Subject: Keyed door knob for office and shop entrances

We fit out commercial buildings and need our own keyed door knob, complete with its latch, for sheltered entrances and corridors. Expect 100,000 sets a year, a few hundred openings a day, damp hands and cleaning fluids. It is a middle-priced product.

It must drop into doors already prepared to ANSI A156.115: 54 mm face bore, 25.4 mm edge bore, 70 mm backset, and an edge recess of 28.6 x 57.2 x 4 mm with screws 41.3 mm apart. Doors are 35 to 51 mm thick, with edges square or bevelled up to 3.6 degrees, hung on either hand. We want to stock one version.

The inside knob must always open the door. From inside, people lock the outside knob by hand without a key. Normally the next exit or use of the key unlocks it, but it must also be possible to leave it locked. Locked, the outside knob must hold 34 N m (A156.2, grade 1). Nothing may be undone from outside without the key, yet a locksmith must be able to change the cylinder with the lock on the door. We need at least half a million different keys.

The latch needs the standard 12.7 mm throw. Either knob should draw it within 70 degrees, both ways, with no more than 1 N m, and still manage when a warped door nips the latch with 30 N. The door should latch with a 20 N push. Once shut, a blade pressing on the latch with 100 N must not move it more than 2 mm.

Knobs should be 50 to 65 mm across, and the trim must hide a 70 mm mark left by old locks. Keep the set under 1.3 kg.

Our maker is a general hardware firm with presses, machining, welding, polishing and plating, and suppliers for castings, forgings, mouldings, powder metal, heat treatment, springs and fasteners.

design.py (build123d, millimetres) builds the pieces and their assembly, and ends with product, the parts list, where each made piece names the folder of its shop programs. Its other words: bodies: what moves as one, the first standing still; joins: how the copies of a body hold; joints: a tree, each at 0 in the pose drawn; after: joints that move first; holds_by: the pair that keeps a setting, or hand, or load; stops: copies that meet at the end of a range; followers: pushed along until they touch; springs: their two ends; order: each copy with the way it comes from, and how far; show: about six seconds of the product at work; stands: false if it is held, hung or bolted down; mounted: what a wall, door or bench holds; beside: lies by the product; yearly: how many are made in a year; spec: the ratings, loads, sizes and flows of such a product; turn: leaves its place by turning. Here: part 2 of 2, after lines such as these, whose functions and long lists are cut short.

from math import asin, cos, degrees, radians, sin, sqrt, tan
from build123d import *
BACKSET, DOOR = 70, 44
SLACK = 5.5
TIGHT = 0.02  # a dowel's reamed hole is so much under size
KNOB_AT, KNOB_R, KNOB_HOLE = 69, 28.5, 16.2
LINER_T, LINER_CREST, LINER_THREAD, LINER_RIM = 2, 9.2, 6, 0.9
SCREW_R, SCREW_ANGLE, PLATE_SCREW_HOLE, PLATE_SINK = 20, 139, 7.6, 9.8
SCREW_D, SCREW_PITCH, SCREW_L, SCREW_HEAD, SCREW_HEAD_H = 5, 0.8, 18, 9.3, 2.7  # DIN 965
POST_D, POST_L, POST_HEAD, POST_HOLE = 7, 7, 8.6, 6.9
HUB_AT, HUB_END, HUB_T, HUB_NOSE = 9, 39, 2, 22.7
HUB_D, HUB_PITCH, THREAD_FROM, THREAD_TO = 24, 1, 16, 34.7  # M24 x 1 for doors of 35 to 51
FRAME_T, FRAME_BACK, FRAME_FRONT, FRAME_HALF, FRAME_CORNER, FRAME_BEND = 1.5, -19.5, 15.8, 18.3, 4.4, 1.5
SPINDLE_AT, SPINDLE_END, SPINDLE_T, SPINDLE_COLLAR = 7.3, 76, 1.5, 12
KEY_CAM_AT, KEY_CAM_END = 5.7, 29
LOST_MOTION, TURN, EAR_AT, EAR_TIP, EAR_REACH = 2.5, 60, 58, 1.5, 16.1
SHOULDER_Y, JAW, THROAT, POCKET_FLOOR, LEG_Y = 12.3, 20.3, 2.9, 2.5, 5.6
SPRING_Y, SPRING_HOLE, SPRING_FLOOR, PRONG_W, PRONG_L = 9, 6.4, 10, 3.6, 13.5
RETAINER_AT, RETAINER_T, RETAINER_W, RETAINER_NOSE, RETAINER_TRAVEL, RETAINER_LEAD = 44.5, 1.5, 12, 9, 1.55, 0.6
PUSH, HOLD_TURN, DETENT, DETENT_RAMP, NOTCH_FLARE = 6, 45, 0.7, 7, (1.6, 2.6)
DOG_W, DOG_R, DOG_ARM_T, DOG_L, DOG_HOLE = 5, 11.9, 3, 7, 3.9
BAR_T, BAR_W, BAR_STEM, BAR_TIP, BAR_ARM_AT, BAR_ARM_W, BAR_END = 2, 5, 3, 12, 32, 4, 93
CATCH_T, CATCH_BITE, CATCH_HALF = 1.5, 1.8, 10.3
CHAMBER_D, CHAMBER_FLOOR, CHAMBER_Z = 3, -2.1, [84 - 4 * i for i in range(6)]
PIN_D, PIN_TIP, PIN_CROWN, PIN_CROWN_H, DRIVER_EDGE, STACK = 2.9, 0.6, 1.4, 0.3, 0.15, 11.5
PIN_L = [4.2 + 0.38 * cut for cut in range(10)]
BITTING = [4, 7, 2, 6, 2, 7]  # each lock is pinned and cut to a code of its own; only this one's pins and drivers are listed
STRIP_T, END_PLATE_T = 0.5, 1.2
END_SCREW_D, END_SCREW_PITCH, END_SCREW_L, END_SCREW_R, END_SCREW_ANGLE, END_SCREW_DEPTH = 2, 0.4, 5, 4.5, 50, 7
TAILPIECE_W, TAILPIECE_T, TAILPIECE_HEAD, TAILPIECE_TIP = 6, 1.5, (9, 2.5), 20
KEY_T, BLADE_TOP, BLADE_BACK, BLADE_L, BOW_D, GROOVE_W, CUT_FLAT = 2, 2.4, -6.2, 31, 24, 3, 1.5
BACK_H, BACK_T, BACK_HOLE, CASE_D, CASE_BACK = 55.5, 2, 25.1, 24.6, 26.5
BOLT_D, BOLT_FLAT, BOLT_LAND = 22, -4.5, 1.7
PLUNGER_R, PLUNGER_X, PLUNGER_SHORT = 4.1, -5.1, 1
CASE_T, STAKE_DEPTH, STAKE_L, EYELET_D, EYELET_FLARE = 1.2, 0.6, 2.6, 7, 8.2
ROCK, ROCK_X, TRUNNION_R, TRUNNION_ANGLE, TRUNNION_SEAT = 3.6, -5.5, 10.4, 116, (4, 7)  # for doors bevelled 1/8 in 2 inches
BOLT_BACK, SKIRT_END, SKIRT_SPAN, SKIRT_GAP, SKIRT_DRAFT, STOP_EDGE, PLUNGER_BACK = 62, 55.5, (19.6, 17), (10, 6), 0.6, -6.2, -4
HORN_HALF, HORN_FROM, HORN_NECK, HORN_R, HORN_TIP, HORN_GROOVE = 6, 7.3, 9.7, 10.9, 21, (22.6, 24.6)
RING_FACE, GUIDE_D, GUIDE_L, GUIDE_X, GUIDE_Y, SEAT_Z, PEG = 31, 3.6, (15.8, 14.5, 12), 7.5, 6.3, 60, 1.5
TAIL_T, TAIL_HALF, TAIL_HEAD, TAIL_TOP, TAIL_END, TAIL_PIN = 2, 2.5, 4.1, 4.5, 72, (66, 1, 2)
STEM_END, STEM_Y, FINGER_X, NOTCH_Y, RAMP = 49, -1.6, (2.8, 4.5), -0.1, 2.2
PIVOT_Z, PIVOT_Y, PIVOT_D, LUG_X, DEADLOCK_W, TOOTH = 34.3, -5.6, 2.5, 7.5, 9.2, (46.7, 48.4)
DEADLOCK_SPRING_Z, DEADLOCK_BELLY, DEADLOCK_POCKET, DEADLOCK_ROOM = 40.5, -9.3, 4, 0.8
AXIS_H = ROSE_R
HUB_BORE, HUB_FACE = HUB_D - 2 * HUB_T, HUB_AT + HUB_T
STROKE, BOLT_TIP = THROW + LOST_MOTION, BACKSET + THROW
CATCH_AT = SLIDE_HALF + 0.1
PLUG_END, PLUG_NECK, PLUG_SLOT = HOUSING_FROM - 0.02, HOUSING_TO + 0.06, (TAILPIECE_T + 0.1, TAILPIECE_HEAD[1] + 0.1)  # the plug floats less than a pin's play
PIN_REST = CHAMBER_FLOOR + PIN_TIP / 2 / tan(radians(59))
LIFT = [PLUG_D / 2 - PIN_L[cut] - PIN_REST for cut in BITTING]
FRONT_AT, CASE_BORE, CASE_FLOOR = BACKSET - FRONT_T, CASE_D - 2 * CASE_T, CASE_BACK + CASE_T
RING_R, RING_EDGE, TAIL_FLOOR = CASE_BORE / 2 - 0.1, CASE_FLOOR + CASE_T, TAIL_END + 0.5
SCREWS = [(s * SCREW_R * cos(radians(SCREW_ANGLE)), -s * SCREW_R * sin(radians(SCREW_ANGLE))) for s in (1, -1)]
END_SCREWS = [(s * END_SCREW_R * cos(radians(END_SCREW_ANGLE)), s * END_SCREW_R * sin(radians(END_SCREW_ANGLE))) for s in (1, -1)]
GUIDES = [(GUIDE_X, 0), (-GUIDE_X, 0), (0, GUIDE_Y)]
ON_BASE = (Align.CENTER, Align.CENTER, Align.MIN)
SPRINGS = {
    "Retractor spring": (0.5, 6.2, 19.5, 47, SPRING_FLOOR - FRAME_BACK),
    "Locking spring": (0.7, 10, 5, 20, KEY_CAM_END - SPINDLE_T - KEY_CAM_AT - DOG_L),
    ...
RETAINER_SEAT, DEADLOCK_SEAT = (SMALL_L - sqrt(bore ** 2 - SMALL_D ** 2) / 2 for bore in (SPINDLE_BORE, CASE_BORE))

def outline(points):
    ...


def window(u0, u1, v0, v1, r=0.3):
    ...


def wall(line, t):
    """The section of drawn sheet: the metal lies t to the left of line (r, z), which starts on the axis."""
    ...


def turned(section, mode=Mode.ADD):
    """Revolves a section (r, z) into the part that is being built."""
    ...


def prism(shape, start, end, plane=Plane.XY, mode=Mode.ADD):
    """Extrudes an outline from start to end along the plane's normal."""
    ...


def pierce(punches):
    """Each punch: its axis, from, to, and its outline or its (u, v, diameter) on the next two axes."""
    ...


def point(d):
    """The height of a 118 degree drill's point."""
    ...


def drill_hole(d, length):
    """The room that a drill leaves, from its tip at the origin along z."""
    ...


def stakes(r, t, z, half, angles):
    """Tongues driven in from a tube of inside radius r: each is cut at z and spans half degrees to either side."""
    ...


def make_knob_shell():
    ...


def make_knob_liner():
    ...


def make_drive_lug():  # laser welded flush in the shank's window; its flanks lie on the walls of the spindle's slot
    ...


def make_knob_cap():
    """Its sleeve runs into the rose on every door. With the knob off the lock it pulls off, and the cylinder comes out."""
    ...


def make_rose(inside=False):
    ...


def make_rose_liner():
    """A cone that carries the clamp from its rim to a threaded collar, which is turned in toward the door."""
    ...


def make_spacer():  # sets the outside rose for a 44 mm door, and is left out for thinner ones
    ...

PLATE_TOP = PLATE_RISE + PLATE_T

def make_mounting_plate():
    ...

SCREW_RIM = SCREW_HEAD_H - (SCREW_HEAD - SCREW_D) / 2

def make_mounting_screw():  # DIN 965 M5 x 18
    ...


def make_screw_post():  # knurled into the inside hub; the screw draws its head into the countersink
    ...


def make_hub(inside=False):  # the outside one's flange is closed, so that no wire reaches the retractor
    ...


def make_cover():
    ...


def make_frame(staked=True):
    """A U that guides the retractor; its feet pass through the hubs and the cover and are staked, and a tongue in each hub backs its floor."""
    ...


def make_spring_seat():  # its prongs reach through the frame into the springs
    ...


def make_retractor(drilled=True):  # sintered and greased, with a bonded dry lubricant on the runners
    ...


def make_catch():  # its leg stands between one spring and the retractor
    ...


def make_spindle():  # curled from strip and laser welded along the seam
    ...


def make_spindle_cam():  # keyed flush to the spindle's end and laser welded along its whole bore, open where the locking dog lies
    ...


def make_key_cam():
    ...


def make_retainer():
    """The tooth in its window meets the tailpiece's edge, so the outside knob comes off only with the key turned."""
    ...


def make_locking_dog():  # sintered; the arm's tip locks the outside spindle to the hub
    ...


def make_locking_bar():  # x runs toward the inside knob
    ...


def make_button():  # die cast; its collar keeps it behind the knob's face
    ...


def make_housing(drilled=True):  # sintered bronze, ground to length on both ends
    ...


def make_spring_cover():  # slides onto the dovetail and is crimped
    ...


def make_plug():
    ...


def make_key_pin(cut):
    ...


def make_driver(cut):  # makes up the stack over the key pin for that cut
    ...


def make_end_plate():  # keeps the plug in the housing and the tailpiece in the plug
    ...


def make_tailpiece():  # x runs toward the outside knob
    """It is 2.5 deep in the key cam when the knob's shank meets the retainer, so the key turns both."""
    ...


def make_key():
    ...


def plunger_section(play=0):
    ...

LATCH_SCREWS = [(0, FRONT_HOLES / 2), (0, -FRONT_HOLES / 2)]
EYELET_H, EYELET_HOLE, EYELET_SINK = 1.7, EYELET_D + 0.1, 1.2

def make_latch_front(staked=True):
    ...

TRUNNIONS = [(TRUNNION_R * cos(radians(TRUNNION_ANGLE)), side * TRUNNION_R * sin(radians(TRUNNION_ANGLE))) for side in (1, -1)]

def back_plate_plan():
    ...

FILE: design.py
def make_back_plate():
    with BuildPart() as part:
        prism(back_plate_plan(), 0, BACK_T)
        Hole(BACK_HOLE / 2, BACK_T)
        with Locations([(x, y, BACK_T) for x, y in TRUNNIONS]):  # seats for the case's trunnions
            CounterSinkHole(TRUNNION_SEAT[0] / 2, TRUNNION_SEAT[1] / 2, counter_sink_angle=90)
        with Locations([Location((x, y, 0), (180, 0, 0)) for x, y in LATCH_SCREWS]):
            CounterSinkHole(EYELET_HOLE / 2, EYELET_HOLE / 2 + EYELET_SINK, counter_sink_angle=90)
    return part.part

def horn_plan(play=0):
    """The band across the case's floor in which the two horns stand."""
    with BuildSketch() as plan:
        Circle(HORN_R + play)
        Rectangle(2 * (HORN_HALF + play), CASE_D, mode=Mode.INTERSECT)
    return plan.face()


CASE_LINE = [(0, CASE_BACK), (CASE_D / 2, CASE_BACK, 2 * CASE_T), (CASE_D / 2, FRONT_AT)]
CASE_PUNCHES = [("Z", CASE_BACK - 1, RING_EDGE, horn_plan(0.15))]
RIDGE_DROP = CASE_D * tan(radians(ROCK))


def make_latch_case(staked=True):
    """The front rocks on the ridge of its mouth; there two trunnions are swaged out into the back plate's seats."""
    with BuildPart() as part:
        turned(wall(CASE_LINE, CASE_T))
        pierce(CASE_PUNCHES)
        if staked:
            stakes(CASE_BORE / 2, CASE_T, RING_FACE, 15, [0, 180])  # they hold the mounting ring on the floor
            outer = TRUNNION_SEAT[1] / 2 - 0.2
            for r, mode in ((outer, Mode.ADD), (outer - CASE_T * sqrt(2), Mode.SUBTRACT)):
                with Locations([(x, y, FRONT_AT - r) for x, y in TRUNNIONS]):
                    Cone(0, r, r, align=ON_BASE, mode=mode)
            pierce([("Z", BOLT_BACK, FRONT_AT, (0, 0, CASE_BORE))])
        ridge = [(ROCK_X - CASE_D, FRONT_AT - RIDGE_DROP), (ROCK_X, FRONT_AT), (ROCK_X + CASE_D, FRONT_AT - RIDGE_DROP), (ROCK_X, BOLT_TIP)]
        prism(ridge, -CASE_D, CASE_D, Plane.XZ, Mode.SUBTRACT)
    return part.part


LUGS = [window(x0, x1, PIVOT_Y - 2.5, PIVOT_Y + 2.7, 0.5) for x0, x1 in ((DEADLOCK_W / 2 + 0.2, LUG_X), (-LUG_X, -DEADLOCK_W / 2 - 0.2))]
RING_SLOT = window(-TAIL_T / 2 - 0.2, TAIL_T / 2 + 0.2, TAIL_HALF - 2 * TAIL_HEAD - 0.2, TAIL_HALF + 0.3, 0.2)
HORN_GROOVES = [window(side * HORN_NECK, side * CASE_D, *HORN_GROOVE) for side in (1, -1)]


def make_mounting_ring(drilled=True):
    """Guide pins for the springs and lugs for the dog; its two horns hook the chassis and keep it from turning."""
    with BuildPart() as part:
        turned([(0, CASE_FLOOR), (RING_R - CASE_T, CASE_FLOOR), (RING_R, RING_EDGE), (RING_R, RING_FACE), (0, RING_FACE)])
        prism(RING_SLOT, CASE_FLOOR, RING_FACE, mode=Mode.SUBTRACT)
        with BuildSketch(Plane.XY.offset(RING_EDGE)):
            add(horn_plan())
            Rectangle(CASE_D, 2 * HORN_FROM, mode=Mode.SUBTRACT)
        extrude(amount=HORN_TIP - RING_EDGE)
        for groove in HORN_GROOVES:
            prism(groove, -CASE_D, CASE_D, Plane.YZ, Mode.SUBTRACT)
        for (x, y), length in zip(GUIDES, GUIDE_L):
            with Locations((x, y, RING_FACE)):
                Cone(GUIDE_D / 2 + 0.1, GUIDE_D / 2 - 0.2, length, align=ON_BASE)
        for lug in LUGS:
            prism(lug, RING_FACE, PIVOT_Z + 3)
        if drilled:
            pierce([("X", -CASE_D, CASE_D, (PIVOT_Y, PIVOT_Z, PIVOT_D - TIGHT))])
    return part.part


def make_deadlock_dog(drilled=True):  # sintered; x runs toward the bolt
    (back, front), crest, z = TOOTH, -TAIL_HALF, DEADLOCK_SPRING_Z
    with BuildPart() as part:
        with BuildSketch() as plan:
            add(outline([(PIVOT_Z, PIVOT_Y + 1), (back - 2, PIVOT_Y + 1, 1), (back, crest, 0.2), (front, crest, 0.2), (front, PIVOT_Y - 1.5, 1),
                         (z + 3.2, DEADLOCK_BELLY, 1), (z - 3.2, DEADLOCK_BELLY, 1), (PIVOT_Z, PIVOT_Y - 2.8)]))
            with Locations((PIVOT_Z, PIVOT_Y)):
                Circle(2.8)
                Circle(PIVOT_D / 2 + 0.1, mode=Mode.SUBTRACT)
            fillet(plan.vertices().sort_by_distance((PIVOT_Z + 2.8, PIVOT_Y + 1))[0], 1.5)
        extrude(amount=DEADLOCK_W / 2, both=True)
        if drilled:  # the pocket holds the spring while the works slide into the case
            with Locations(Location((z, DEADLOCK_SEAT + point(DEADLOCK_POCKET), 0), (90, 0, 0))):
                add(drill_hole(DEADLOCK_POCKET, DEADLOCK_W), mode=Mode.SUBTRACT)
    return part.part


def make_tail():  # x runs toward the bolt
    h, (pin_z, pin_y, pin_d), ramp, back = TAIL_HALF, TAIL_PIN, STEM_END, JAW - 2
    head = [(JAW, h, 0.1), (JAW, TAIL_HEAD, 0.3), (back, TAIL_HEAD, 0.8), (back, -TAIL_HEAD, 0.8), (JAW, -TAIL_HEAD, 0.3), (JAW, -h, 0.1)]
    notch = [(TOOTH[0] - 4, -h, 0.5), (TOOTH[0] - 2, NOTCH_Y, 0.5), (ramp, NOTCH_Y, 0.3), (ramp + RAMP, -h, 0.3)]  # its ramp tips the dog away
    nose = [(TAIL_END, -h, 1), (TAIL_END, TAIL_TOP, 1), (BOLT_BACK, TAIL_TOP)]
    seat = [(BOLT_BACK, GUIDE_Y + 2.8, 0.3), (SEAT_Z, GUIDE_Y + 2.8, 0.3), (SEAT_Z, GUIDE_Y + 1.5), (SEAT_Z - PEG, GUIDE_Y + 1.5, 0.7),
            (SEAT_Z - PEG, GUIDE_Y - 1.5, 0.7), (SEAT_Z, GUIDE_Y - 1.5), (SEAT_Z, h, 0.5)]
    with BuildPart() as part:
        with BuildSketch():
            add(outline(head + notch + nose + seat))
            with Locations((pin_z + LOST_MOTION / 2 - 0.1, pin_y)):
                SlotCenterToCenter(LOST_MOTION, pin_d + 0.2, mode=Mode.SUBTRACT)
        extrude(amount=TAIL_T)
    return part.part


BEVEL = [(BOLT_FLAT - 1, BOLT_TIP - 1.5), (BOLT_FLAT + BOLT_LAND, BOLT_TIP + 0.5, 1.5), (4, BACKSET + 8.2, 40), (BOLT_D / 2 + 0.5, BACKSET + 1)]  # 44 degrees at the root, 36 at the tip
STEM_AT = TAIL_T / 2 + 0.1
TAIL_POCKET = window(-STEM_AT, STEM_AT + TAIL_T + 0.05, -TAIL_HALF - 0.1, TAIL_TOP + 0.1, 0.1)


def make_bolt(drilled=True):
    r = BOLT_D / 2
    with BuildPart() as part:
        with BuildSketch(Plane.XY.offset(SKIRT_END)):  # a skirt runs in the case
            Circle(r)
            Rectangle(*SKIRT_SPAN, mode=Mode.INTERSECT)
        extrude(amount=BOLT_BACK - SKIRT_END)
        prism(Face(Wire.make_circle(r)), BOLT_BACK, BOLT_TIP)
        for plane, gap in zip((Plane.XZ, Plane.YZ), SKIRT_GAP):  # its four legs clear the springs and the dog
            root, tip = gap / 2, gap / 2 + SKIRT_DRAFT
            prism([(-root, BOLT_BACK), (root, BOLT_BACK), (tip, SKIRT_END), (-tip, SKIRT_END)], -BOLT_D, BOLT_D, plane, Mode.SUBTRACT)
        shoulder = [(BOLT_FLAT, BOLT_TIP), (BOLT_FLAT, FRONT_AT), (STOP_EDGE, FRONT_AT), (-r - 1, FRONT_AT - 0.5), (-r - 1, BOLT_TIP)]
        prism(shoulder, -BOLT_D, BOLT_D, Plane.XZ, Mode.SUBTRACT)  # under the flat, the shoulder stops on the front along the line about which that rocks
        with BuildSketch(Plane.XY.offset(BOLT_BACK)), Locations(GUIDES[0]):  # seats the spring
            Circle(GUIDE_D / 2 + 0.2)
        extrude(amount=-2, taper=10)
        prism(plunger_section(0.15), SKIRT_END, BOLT_TIP, mode=Mode.SUBTRACT)
        prism(TAIL_POCKET, BOLT_BACK, TAIL_FLOOR, mode=Mode.SUBTRACT)
        prism(BEVEL + [(BEVEL[-1][0], BOLT_TIP + 1), (BEVEL[0][0], BOLT_TIP + 1)], -BOLT_D, BOLT_D, Plane.XZ, Mode.SUBTRACT)
        if drilled:
            pierce([("X", PLUNGER_X, BOLT_D, (TAIL_PIN[1], TAIL_PIN[0], TAIL_PIN[2] - TIGHT))])
    return part.part


def make_stem():  # pinned in the bolt beside the tail; the dog rises behind its end
    z, y, d = TAIL_PIN
    with BuildPart() as part:
        prism([(STEM_END, STEM_Y, 0.2), (BOLT_BACK - 1, STEM_Y), (BOLT_BACK, -TAIL_HALF), (TAIL_FLOOR, -TAIL_HALF, 1), (TAIL_FLOOR, TAIL_TOP, 1),
               (BOLT_BACK, TAIL_TOP), (STEM_END, TAIL_HALF, 1)], 0, TAIL_T)
        pierce([("Z", 0, TAIL_T, (z, y, d + 0.1))])
    return part.part


PLUNGER_TRAVEL = SEAT_Z - PEG - RING_FACE - GUIDE_L[1]


def make_plunger():
    tip, (back, front) = BOLT_TIP - PLUNGER_SHORT, TOOTH
    with BuildPart() as part:
        prism(plunger_section(), BOLT_BACK, tip)
        chamfer(part.edges().group_by(Axis.Z)[-1].filter_by(lambda e: e.center().X < PLUNGER_BACK - 0.1), 1.2)
        flank = -DEADLOCK_W / 2 - DEADLOCK_ROOM
        relief = [(flank, -2.3, 0.5), (flank, 0, 0.5), (-2.8, 0)]  # the collar passes over the dog's tooth, raised or not
        prism([(-10.2, -2.3, 0.5), *relief, (-2.8, 5.5, 0.5), (-4.6, 5.5, 0.5), (-4.6, 2.6), (-10.2, 2.6, 0.5)], SEAT_Z, BOLT_BACK)  # the bolt takes it along by this collar
        with Locations((-GUIDE_X, 0, SEAT_Z - PEG)):  # seats the spring
            Cylinder(GUIDE_D / 2, PEG, align=ON_BASE)
        finger = [(back - 2, -TAIL_HALF, 0.5), (front, -TAIL_HALF, 0.3), (front + 3.2, 0, 0.5), (SEAT_Z, 0), (SEAT_Z, 3), (back - 2, 3, 0.5)]
        prism(finger, *FINGER_X, Plane.ZY)  # its lobe holds the dog down while the door is open
    return part.part


def make_spring(name):
    wire, outer, _, _, fitted = SPRINGS[name]
    with BuildPart() as part:
        Cylinder(outer / 2, fitted, align=ON_BASE)
        Hole(outer / 2 - wire, fitted)
    return part.part


def make_dowel(d, length):
    with BuildPart() as part:
        Cylinder(d / 2, length, align=ON_BASE)
        chamfer(part.edges().filter_by(GeomType.CIRCLE), d / 10)
    return part.part

def make_end_screw():  # ISO 7045 M2 x 5
    with BuildPart() as part:
        r, tip = END_SCREW_D / 2, -END_SCREW_L
        turned([(0, tip), (r - 0.25, tip), (r, tip + 0.25), (r, 0), (2, 0), (2, 0.7), (1.2, 1.6), (0, 1.6)])
    return part.part


OUTSIDE = Pos(0, 0, AXIS_H) * Rot(90, 0, 0)
INSIDE = OUTSIDE * Rot(180, 0, 0)
LATCH = Plane((0, 0, AXIS_H), x_dir=(0, 1, 0), z_dir=(1, 0, 0)).location
ALONG_X, UPRIGHT = Rot(0, 90, 0), Rot(-90, 0, 0)
SIDES = (OUTSIDE, INSIDE)
PLATE_AT = DOOR / 2 + SLACK
SCREW_AT = PLATE_AT + PLATE_TOP + SCREW_RIM - (PLATE_SINK - SCREW_HEAD) / 2
ROSES = [OUTSIDE * Pos(0, 0, DOOR / 2), INSIDE * Pos(0, 0, PLATE_AT) * Rot(0, 0, 180)]
KNOBS = [side * Pos(0, 0, KNOB_AT) for side in SIDES]


def chambers(cut=None, height=0):
    """The places of the pin stacks (for one cut), height above the key pins' tips."""
    return [OUTSIDE * Pos(0, PIN_REST + height, z) * UPRIGHT for z, each in zip(CHAMBER_Z, BITTING) if cut in (None, each)]

SEATS = {  # where the springs stand
    "Retractor spring": [OUTSIDE * Pos(FRAME_BACK, y) * ALONG_X for y in (-SPRING_Y, SPRING_Y)],
    "Locking spring": [OUTSIDE * Pos(0, 0, KEY_CAM_AT + DOG_L)],
    "Small spring": [*(side * Pos(RETAINER_SEAT, 0, RETAINER_AT + RETAINER_T / 2) * Rot(0, -90, 0) for side in SIDES), OUTSIDE * Pos(DEADLOCK_SPRING_Z, DEADLOCK_SEAT) * Rot(90, 0, 0)],
    "Pin spring": chambers(height=STACK),
    "Bolt spring": [LATCH * Pos(*GUIDES[0], RING_FACE)],
    "Latch spring": [LATCH * Pos(*GUIDES[1], RING_FACE)],
    "Tail spring": [LATCH * Pos(*GUIDES[2], RING_FACE)],
}


def springs(name):
    spring = make_spring(name)
    return [place * spring for place in SEATS[name]]


if __name__ == "__main__":
    shell, liner, cap, rose_liner = make_knob_shell(), make_knob_liner(), make_knob_cap(), make_rose_liner()
    spindle, retainer = make_spindle(), make_retainer()
    assembly = Compound(children=[
        OUTSIDE * make_hub(),  # Hub-1
        INSIDE * make_hub(inside=True),  # Inside hub-1
        OUTSIDE * make_frame(),  # Frame-1
        INSIDE * make_cover(),  # Cover-1
        OUTSIDE * Pos(0, 0, -FRAME_T / 2) * make_spring_seat(),  # Spring seat-1
        OUTSIDE * make_retractor(),  # Retractor-1
        OUTSIDE * Pos(0, 0, -CATCH_AT - CATCH_T) * make_catch(),  # Catch-1
        *springs("Retractor spring"),  # Retractor spring
        *[place * spindle for place in SIDES],  # Spindle
        *[place * Pos(0, 0, SPINDLE_AT) * make_spindle_cam() for place in SIDES],  # Spindle cam
        *[place * Pos(0, 0, RETAINER_AT) * retainer for place in SIDES],  # Retainer
        *springs("Small spring"),  # Small spring
        OUTSIDE * make_key_cam(),  # Key cam-1
        OUTSIDE * Pos(0, 0, KEY_CAM_AT) * make_locking_dog(),  # Locking dog-1
        *springs("Locking spring"),  # Locking spring
        Pos(0, 0, AXIS_H + BAR_T / 2) * Rot(180, 0, -90) * make_locking_bar(),  # Locking bar-1
        INSIDE * make_button(),  # Button-1
        *[place * shell for place in KNOBS],  # Knob shell
        *[place * liner for place in KNOBS],  # Knob liner
        *[place * make_drive_lug() for place in KNOBS],  # Drive lug
        *[place * cap for place in KNOBS],  # Knob cap
        ROSES[0] * make_rose(),  # Rose-1
        ROSES[1] * make_rose(inside=True),  # Inside rose-1
        *[place * rose_liner for place in ROSES],  # Rose liner
        OUTSIDE * Pos(0, 0, HUB_FACE) * make_spacer(),  # Spacer-1
        INSIDE * Pos(0, 0, PLATE_AT) * make_mounting_plate(),  # Mounting plate-1
        *[INSIDE * Pos(x, y, HUB_AT) * make_screw_post() for x, y in SCREWS],  # Screw post
        *[INSIDE * Pos(x, y, SCREW_AT) * make_mounting_screw() for x, y in SCREWS],  # Mounting screw
        OUTSIDE * make_housing(),  # Cylinder housing-1
        OUTSIDE * make_plug(),  # Plug-1
        OUTSIDE * make_spring_cover(),  # Spring cover-1
        *[place * make_key_pin(2) for place in chambers(2)],  # Key pin 2
        *[place * make_key_pin(4) for place in chambers(4)],  # Key pin 4
        *[place * make_key_pin(6) for place in chambers(6)],  # Key pin 6
        *[place * make_key_pin(7) for place in chambers(7)],  # Key pin 7
        *[place * make_driver(2) for place in chambers(2, PIN_L[2])],  # Driver 2
        *[place * make_driver(4) for place in chambers(4, PIN_L[4])],  # Driver 4
        *[place * make_driver(6) for place in chambers(6, PIN_L[6])],  # Driver 6
        *[place * make_driver(7) for place in chambers(7, PIN_L[7])],  # Driver 7
        *springs("Pin spring"),  # Pin spring
        OUTSIDE * Pos(0, 0, PLUG_END - END_PLATE_T) * make_end_plate(),  # End plate-1
        *[OUTSIDE * Pos(x, y, PLUG_END - END_PLATE_T) * Rot(180, 0, 0) * make_end_screw() for x, y in END_SCREWS],  # End screw
        Pos(0, 0, AXIS_H - TAILPIECE_T / 2) * Rot(0, 0, -90) * make_tailpiece(),  # Tailpiece-1
        Pos(-72, 82, KEY_T / 2) * Rot(0, 0, 115) * make_key(),  # Key-1
        LATCH * make_latch_case(),  # Latch case-1
        LATCH * Pos(0, 0, FRONT_AT - BACK_T) * make_back_plate(),  # Back plate-1
        LATCH * Pos(0, 0, FRONT_AT) * make_latch_front(),  # Latch front-1
        LATCH * make_mounting_ring(),  # Mounting ring-1
        OUTSIDE * make_deadlock_dog(),  # Deadlock dog-1
        LATCH * Pos(-8, PIVOT_Y, PIVOT_Z) * ALONG_X * make_dowel(PIVOT_D, 16),  # Pivot pin-1
        OUTSIDE * Pos(0, 0, -TAIL_T / 2) * make_tail(),  # Tail-1
        LATCH * make_bolt(),  # Bolt-1
        OUTSIDE * Pos(0, 0, -STEM_AT - TAIL_T) * make_stem(),  # Stem-1
        LATCH * Pos(PLUNGER_BACK + 0.3, TAIL_PIN[1], TAIL_PIN[0]) * ALONG_X * make_dowel(TAIL_PIN[2], 14),  # Tail pin-1
        LATCH * make_plunger(),  # Plunger-1
        *springs("Bolt spring"),  # Bolt spring
        *springs("Latch spring"),  # Latch spring
        *springs("Tail spring"),  # Tail spring
    ])

# ---- The product
STAINLESS, STEEL, SINTERED, BRASS = "stainless steel 304", "steel DC01", "sintered steel", "brass C360"
HARD, STRONG = "case-hardening steel 16MnCr5", "structural steel S355"
SATIN, YELLOW = "brushed stainless steel", "yellow zinc steel"
X, Y, Z, NX, NY, NZ = [1, 0, 0], [0, 1, 0], [0, 0, 1], [-1, 0, 0], [0, -1, 0], [0, 0, -1]
CENTRE = [0, 0, AXIS_H]
PINS = [[f"{kind} {cut}-{BITTING[:i + 1].count(cut)}" for kind in ("Key pin", "Driver")] for i, cut in enumerate(BITTING)]
KEY_IN = {f"pin {i + 1}": lift for i, lift in enumerate(LIFT)}


def made(names, material, finish, **more):
    return {name: {"folder": name.lower().replace(" ", "_"), "material": material, "finish": finish, **more} for name in names}


def coils(name, *ends):
    """The copies of a spring, each with the bodies at its foot and its head."""
    return [{"copy": f"{name}-{i}", "from": [foot, list(place.position)], "to": [head, list((place * Pos(0, 0, SPRINGS[name][-1])).position)]}
            for i, (place, (foot, head)) in enumerate(zip(SEATS[name], ends), 1)]


def put(copies, way=None, travel=40, **more):
    return {"put": [copies] if isinstance(copies, str) else copies, **({"from": way, "travel": travel} if way else {}), **more}


def thread(male, d, pitch, start, end, x=0, y=0):
    return {"male": male, "d": d, "pitch": pitch, "from": [x, y, start], "to": [x, y, end]}


product = {
    "name": "Keyed cylindrical knob lockset",
    "yearly": 100000,
    "pieces": {
        **made(["Knob shell", "Rose", "Inside rose", "Latch front"], STAINLESS, SATIN, set=True),
        **made(["Knob cap"], STAINLESS, SATIN),
        **made(["Knob liner", "Cover", "Spring seat", "Catch", "Key cam", "End plate", "Back plate"], STEEL, YELLOW),
        **made(["Spindle", "Spindle cam", "Drive lug", "Retainer", "Locking bar", "Tail", "Stem"], HARD, YELLOW),
        **made(["Tailpiece"], "steel C45", YELLOW),
        **made(["Mounting plate"], STRONG, YELLOW),
        **made(["Frame"], STRONG, YELLOW, set=True),
        **made(["Latch case"], STEEL, YELLOW, set=True),
        **made(["Mounting ring"], "alloy steel 42CrMo4", YELLOW),
        **made(["Hub", "Inside hub"], HARD, YELLOW, threads=[thread(True, HUB_D, HUB_PITCH, THREAD_FROM, THREAD_TO)]),
        **made(["Screw post"], "cold-heading steel C10C", YELLOW, threads=[thread(False, SCREW_D, SCREW_PITCH, 0, POST_L)]),
        **made(["Rose liner"], STRONG, YELLOW, threads=[thread(False, HUB_D, HUB_PITCH, 0, LINER_THREAD)]),
        **made(["Retractor", "Locking dog", "Deadlock dog"], SINTERED, "blackened steel"),
        **made(["Bolt"], "sintered stainless steel", "stainless steel"),
        **made(["Plunger"], "stainless steel 420", "stainless steel"),
        **made(["Spacer"], "PP", "black plastic"),
        **made(["Button"], "zinc", "nickel"),
        **made(["Cylinder housing"], "sintered bronze", "bronze"),
        **made([f"{kind} {cut}" for kind in ("Key pin", "Driver") for cut in BITTING], BRASS, "brass"),
        **made(["Plug"], BRASS, "chrome"),
        **made(["Spring cover"], "brass C260", "brass"),
        **made(["Key"], "nickel silver", "nickel"),
        **made([name for name in SPRINGS if name != "Pin spring"], "spring steel", "steel"),
        **made(["Pin spring"], STAINLESS, "stainless steel"),
        "Mounting screw": {"bought": "countersunk screw DIN 965 M5 x 18 with locking patch", "material": "steel", "finish": "zinc steel", "threads": [thread(True, SCREW_D, SCREW_PITCH, -SCREW_HEAD_H, -SCREW_L)]},
        "End screw": {"bought": "ISO7045 M2x5"},  # with a locking patch
        "Pivot pin": {"bought": "ISO2338 2.5x16"},
        "Tail pin": {"bought": "hardened dowel pin ISO 8734 2 x 14", "material": "steel", "finish": "steel"},
    },
    "bodies": {
        "chassis": ["Hub-1"],  # roses and mounting plate stand still with it, though they are screwed along the hubs for doors of 35 to 51
        "outside knob": ["Spindle-1", "Spindle cam-1", "Small spring-1", "Knob shell-1", "Knob liner-1", "Drive lug-1", "Knob cap-1", "Cylinder housing-1", "Spring cover-1"],
        "inside knob": ["Spindle-2", "Spindle cam-2", "Small spring-2", "Knob shell-2", "Knob liner-2", "Drive lug-2", "Knob cap-2"],
        "outside retainer": ["Retainer-1"],
        "inside retainer": ["Retainer-2"],
        "plug": ["Plug-1", "End plate-1", "End screw-1", "End screw-2", "Tailpiece-1", "Key cam-1"],
        "button": ["Locking bar-1", "Button-1"],
        "locking dog": ["Locking dog-1"],
        "retractor": ["Retractor-1"],
        "catch": ["Catch-1", "Retractor spring-2"],
        "tail": ["Tail-1", "Tail spring-1"],
        "bolt": ["Bolt-1", "Stem-1", "Tail pin-1"],
        "plunger": ["Plunger-1", "Latch spring-1"],
        "deadlock": ["Deadlock dog-1"],
        "front": ["Latch front-1", "Back plate-1"],
        **{f"pin {i + 1}": [pin] for i, (pin, _) in enumerate(PINS)},
        **{f"driver {i + 1}": [driver] for i, (_, driver) in enumerate(PINS)},
    },
    "joins": [
        *([f"{a}-{n}", f"{b}-{n}", how] for n in (1, 2) for a, b, how in (
            ("Knob shell", "Knob liner", "crimp"), ("Knob cap", "Knob shell", "press"), ("Drive lug", "Knob liner", "weld"), ("Spindle cam", "Spindle", "weld"))),
        ["Rose-1", "Rose liner-1", "crimp"], ["Inside rose-1", "Rose liner-2", "crimp"],
        ["Frame-1", "Hub-1", "stake"], ["Frame-1", "Cover-1", "stake"], ["Screw post-1", "Inside hub-1", "press"], ["Screw post-2", "Inside hub-1", "press"],
        ["Button-1", "Locking bar-1", "press"],  # the bar's barbs bite into the zinc
        ["Spring cover-1", "Cylinder housing-1", "crimp"],
        ["Latch front-1", "Back plate-1", "stake"], ["Latch case-1", "Mounting ring-1", "stake"],
        ["Pivot pin-1", "Mounting ring-1", "press"], ["Tail pin-1", "Bolt-1", "press"],
    ],
    "joints": [
        {"name": "outside knob", "type": "hinge", "on": "chassis", "moves": "outside knob", "at": CENTRE, "axis": Y, "range": [-TURN, TURN]},  # only while the button is out
        {"name": "inside knob", "type": "hinge", "on": "chassis", "moves": "inside knob", "at": CENTRE, "axis": Y, "range": [-TURN, TURN]},
        {"name": "key", "type": "hinge", "on": "outside knob", "moves": "plug", "at": CENTRE, "axis": Y, "range": [-TURN, TURN], "after": KEY_IN},
        {"name": "button", "type": "turn-slide", "on": "inside knob", "moves": "button", "at": CENTRE, "axis": NY,
         "range": {"slide": [0, PUSH], "turn": [-HOLD_TURN, 0]}, "after": {"button.slide": PUSH},
         "holds_by": ["Catch-1", "Locking bar-1"]},  # pushed, the catch holds it; pushed and turned, the spindle's detent does
        {"name": "locking dog", "type": "slide", "on": "outside knob", "moves": "locking dog", "at": CENTRE, "axis": NY, "range": [0, PUSH]},
        {"name": "retractor", "type": "slide", "on": "chassis", "moves": "retractor", "at": CENTRE, "axis": NX, "range": [0, STROKE]},
        {"name": "catch", "type": "slide", "on": "retractor", "moves": "catch", "at": CENTRE, "axis": X, "range": [0, CATCH_BITE]},
        {"name": "tail", "type": "slide", "on": "chassis", "moves": "tail", "at": [STEM_END, 0, AXIS_H], "axis": NX, "range": [0, STROKE]},
        {"name": "bolt", "type": "slide", "on": "tail", "moves": "bolt", "at": [BACKSET, 0, AXIS_H], "axis": X, "range": [0, LOST_MOTION]},  # it runs in the case, and hangs on the tail by a pin in a slot
        {"name": "outside retainer", "type": "slide", "on": "outside knob", "moves": "outside retainer", "at": [0, -RETAINER_AT, AXIS_H], "axis": NX,
         "range": [0, RETAINER_TRAVEL], "after": {**KEY_IN, "key": TURN}},
        {"name": "inside retainer", "type": "slide", "on": "inside knob", "moves": "inside retainer", "at": [0, RETAINER_AT, AXIS_H], "axis": NX, "range": [0, RETAINER_TRAVEL]},
        {"name": "plunger", "type": "slide", "on": "bolt", "moves": "plunger", "at": [BACKSET, PLUNGER_X, AXIS_H], "axis": NX, "range": [0, PLUNGER_TRAVEL]},
        {"name": "deadlock", "type": "hinge", "on": "chassis", "moves": "deadlock", "at": [PIVOT_Z, 0, AXIS_H + PIVOT_Y], "axis": NY, "range": [0, 10]},
        {"name": "front", "type": "hinge", "on": "chassis", "moves": "front", "at": [FRONT_AT, ROCK_X, AXIS_H], "axis": Z, "range": [-ROCK, ROCK]},
        *({"name": f"{kind} {i + 1}", "type": "slide", "on": on, "moves": f"{kind} {i + 1}", "at": [0, -z, AXIS_H], "axis": Z, "range": [0, BLADE_TOP - PIN_REST]}
          for i, z in enumerate(CHAMBER_Z) for kind, on in (("pin", "plug"), ("driver", "outside knob"))),
    ],
    "stops": [
        {"joint": "retractor", "at": STROKE, "between": ["Retractor-1", "Frame-1"]},
        *({"joint": "front", "at": at, "between": ["Latch front-1", "Latch case-1"]} for at in (-ROCK, ROCK)),
        {"joint": "plunger", "at": 0, "between": ["Plunger-1", "Bolt-1"]},
        {"joint": "plunger", "at": PLUNGER_TRAVEL, "between": ["Plunger-1", "Mounting ring-1"]},
        {"joint": "button.slide", "at": 0, "between": ["Locking bar-1", "Spindle-2"]},
        {"joint": "button.slide", "at": PUSH, "between": ["Locking bar-1", "Spindle-2"]},
    ],
    "followers": [
        {"joint": "retractor", "between": ["Retractor-1", "Spindle cam-1", "Spindle cam-2", "Key cam-1"], "toward": -1},
        {"joint": "tail", "between": ["Tail-1", "Retractor-1"], "toward": -1},
        {"joint": "bolt", "between": ["Bolt-1", "Latch front-1"], "toward": 1},
        {"joint": "deadlock", "between": ["Deadlock dog-1", "Plunger-1", "Tail-1", "Stem-1"], "toward": 1},
        {"joint": "locking dog", "between": ["Locking dog-1", "Locking bar-1"], "toward": -1},
        {"joint": "catch", "between": ["Catch-1", "Locking bar-1"], "toward": 1},
        *({"joint": f"driver {i + 1}", "between": [driver, pin, "Plug-1"], "toward": -1} for i, (pin, driver) in enumerate(PINS)),
    ],
    "springs": [
        *coils("Retractor spring", ("chassis", "retractor"), ("chassis", "catch")),
        *coils("Locking spring", ("locking dog", "plug")),
        *coils("Small spring", ("outside retainer", "outside knob"), ("inside retainer", "inside knob"), ("deadlock", "chassis")),
        *coils("Pin spring", *((f"driver {i + 1}", "outside knob") for i in range(len(PINS)))),
        *coils("Bolt spring", ("chassis", "bolt")),
        *coils("Latch spring", ("chassis", "plunger")),
        *coils("Tail spring", ("chassis", "tail")),
    ],
    "order": [
        {"group": "outside spindle", "steps": [put("Spindle-1"), put("Spindle cam-1", Y, 10)]},
        {"group": "inside spindle", "steps": [put("Spindle-2"), put("Spindle cam-2", NY, 10)]},
        put("Hub-1"), put("@outside spindle", Y, 80), put("Retainer-1", NX, 25), put("Small spring-1", NY),
        put("Key cam-1", Y), put("Locking spring-1", Y), put("Locking dog-1", Y), put("Frame-1", Y),
        {"group": "slide", "steps": [put("Retractor-1"), put("Catch-1", Y, 15), put(["Retractor spring-1", "Retractor spring-2"], NX)]},
        put("@slide", Y), put("Spring seat-1", NX, 25),
        {"group": "inside half", "steps": [
            put("Inside hub-1"), put(["Screw post-1", "Screw post-2"], NY, 15), put("@inside spindle", NY, 80), put("Retainer-2", NX, 25), put("Small spring-2", Y),
            put("Locking bar-1", path=[[-1.2, 0, 0], [0, -90, 0]]), put("Button-1", Y, 25)]},
        put("@inside half", Y), put("Cover-1", Y, 120), put("Spacer-1", NY, 80),
        {"group": "outside rose", "steps": [put("Rose liner-1"), put("Rose-1", NY, 25)]},
        put("@outside rose", NY, 70),
        {"group": "cylinder", "steps": [
            put("Cylinder housing-1"), put("Plug-1", NY), put([pin for pin, _ in PINS], Z, 25), put([driver for _, driver in PINS], Z, 25),
            put([f"Pin spring-{i + 1}" for i in range(len(PINS))], Z, 25), put("Spring cover-1", Y),
            put("Tailpiece-1", Y, 10), put("End plate-1", Y), put(["End screw-1", "End screw-2"], Y)]},
        {"group": "keyed knob", "steps": [put("Knob liner-1"), put("Drive lug-1", Z, 5), put("Knob shell-1", NY), put("@cylinder", Y, 60), put("Knob cap-1", Y)]},
        put("@keyed knob", NY, 60, aside={"Retainer-1": [-RETAINER_TRAVEL, 0, 0]}),  # for the last 6.5 mm the key is turned, with the tailpiece already in the key cam, so that the shank can push the retainer in

        {"group": "bolt and plunger", "steps": [put("Bolt-1"), put("Plunger-1", NX), put("Stem-1", NX)]},
        {"group": "latch works", "steps": [
            put("Mounting ring-1"), put(["Bolt spring-1", "Latch spring-1", "Tail spring-1"], X), put("Tail-1", path=[[5, 0, 0], [0, 0, -1.7], [45, 0, 0]]),
            put("Deadlock dog-1", NZ, 15), put("Pivot pin-1", Y, 20), put("Small spring-3", NZ, 10), put("@bolt and plunger", X), put("Tail pin-1", Y, 20)]},
        {"group": "latch", "steps": [put("Back plate-1"), put("Latch case-1", NX, 10), put("@latch works", X, 60), put("Latch front-1", X, 20)]},
        put("@latch", Y, 120),  # in a door the latch is screwed in first, and the chassis slides onto its horns
        put("Mounting plate-1", Y, 80), put(["Mounting screw-1", "Mounting screw-2"], Y),  # they clamp the door between the plate's rim and the outside rose
        {"group": "inside rose", "steps": [put("Rose liner-2"), put("Inside rose-1", Y, 25)]},
        put("@inside rose", Y, 80),
        {"group": "plain knob", "steps": [put("Knob liner-2"), put("Drive lug-2", NZ, 5), put("Knob shell-2", Y), put("Knob cap-2", NY)]},
        put("@plain knob", Y, 70, aside={"Retainer-2": [-RETAINER_TRAVEL, 0, 0]}),
        put("Key-1", NX, 30),
    ],

    "show": [
        {"move": {"outside knob": TURN}, "seconds": 1}, {"move": {"outside knob": 0}, "seconds": 0.6},
        {"move": {"plunger": 9}, "seconds": 0.5}, {"move": {"button.slide": PUSH}, "seconds": 0.4},
        {"move": {"plunger": 0}, "seconds": 0.3},
        {"move": KEY_IN, "seconds": 0.3}, {"move": {"key": TURN}, "seconds": 1}, {"move": {"button.slide": 0}, "seconds": 0.2}, {"move": {"key": 0}, "seconds": 0.6},
        {"move": dict.fromkeys(KEY_IN, 0), "seconds": 0.2},
        {"move": {"inside knob": -TURN}, "seconds": 0.8}, {"move": {"inside knob": 0}, "seconds": 0.6},
    ],
    "stands": False,
    "mounted": ["Rose-1", "Inside rose-1", "Mounting plate-1", "Back plate-1"],  # on the door's two faces and in its edge; the door, its strike and the wood screws are left out
    "beside": ["Key-1"],
    "spec": {
        "grams": 1050,
        "work": [{"drive": drive, "by": by, "out": "tail", "travel": STROKE, "newtons": newtons}
                 for drive, by, newtons in (("outside knob", "hand", 45), ("inside knob", "hand", 45), ("key", "finger", 10))],  # the knobs draw the bolt of a warped door
        "loads": [{"joint": "outside knob", "newton_metres": 34}],  # the rating of the locked knob, whose locking dog carries it to the hub
    },
}
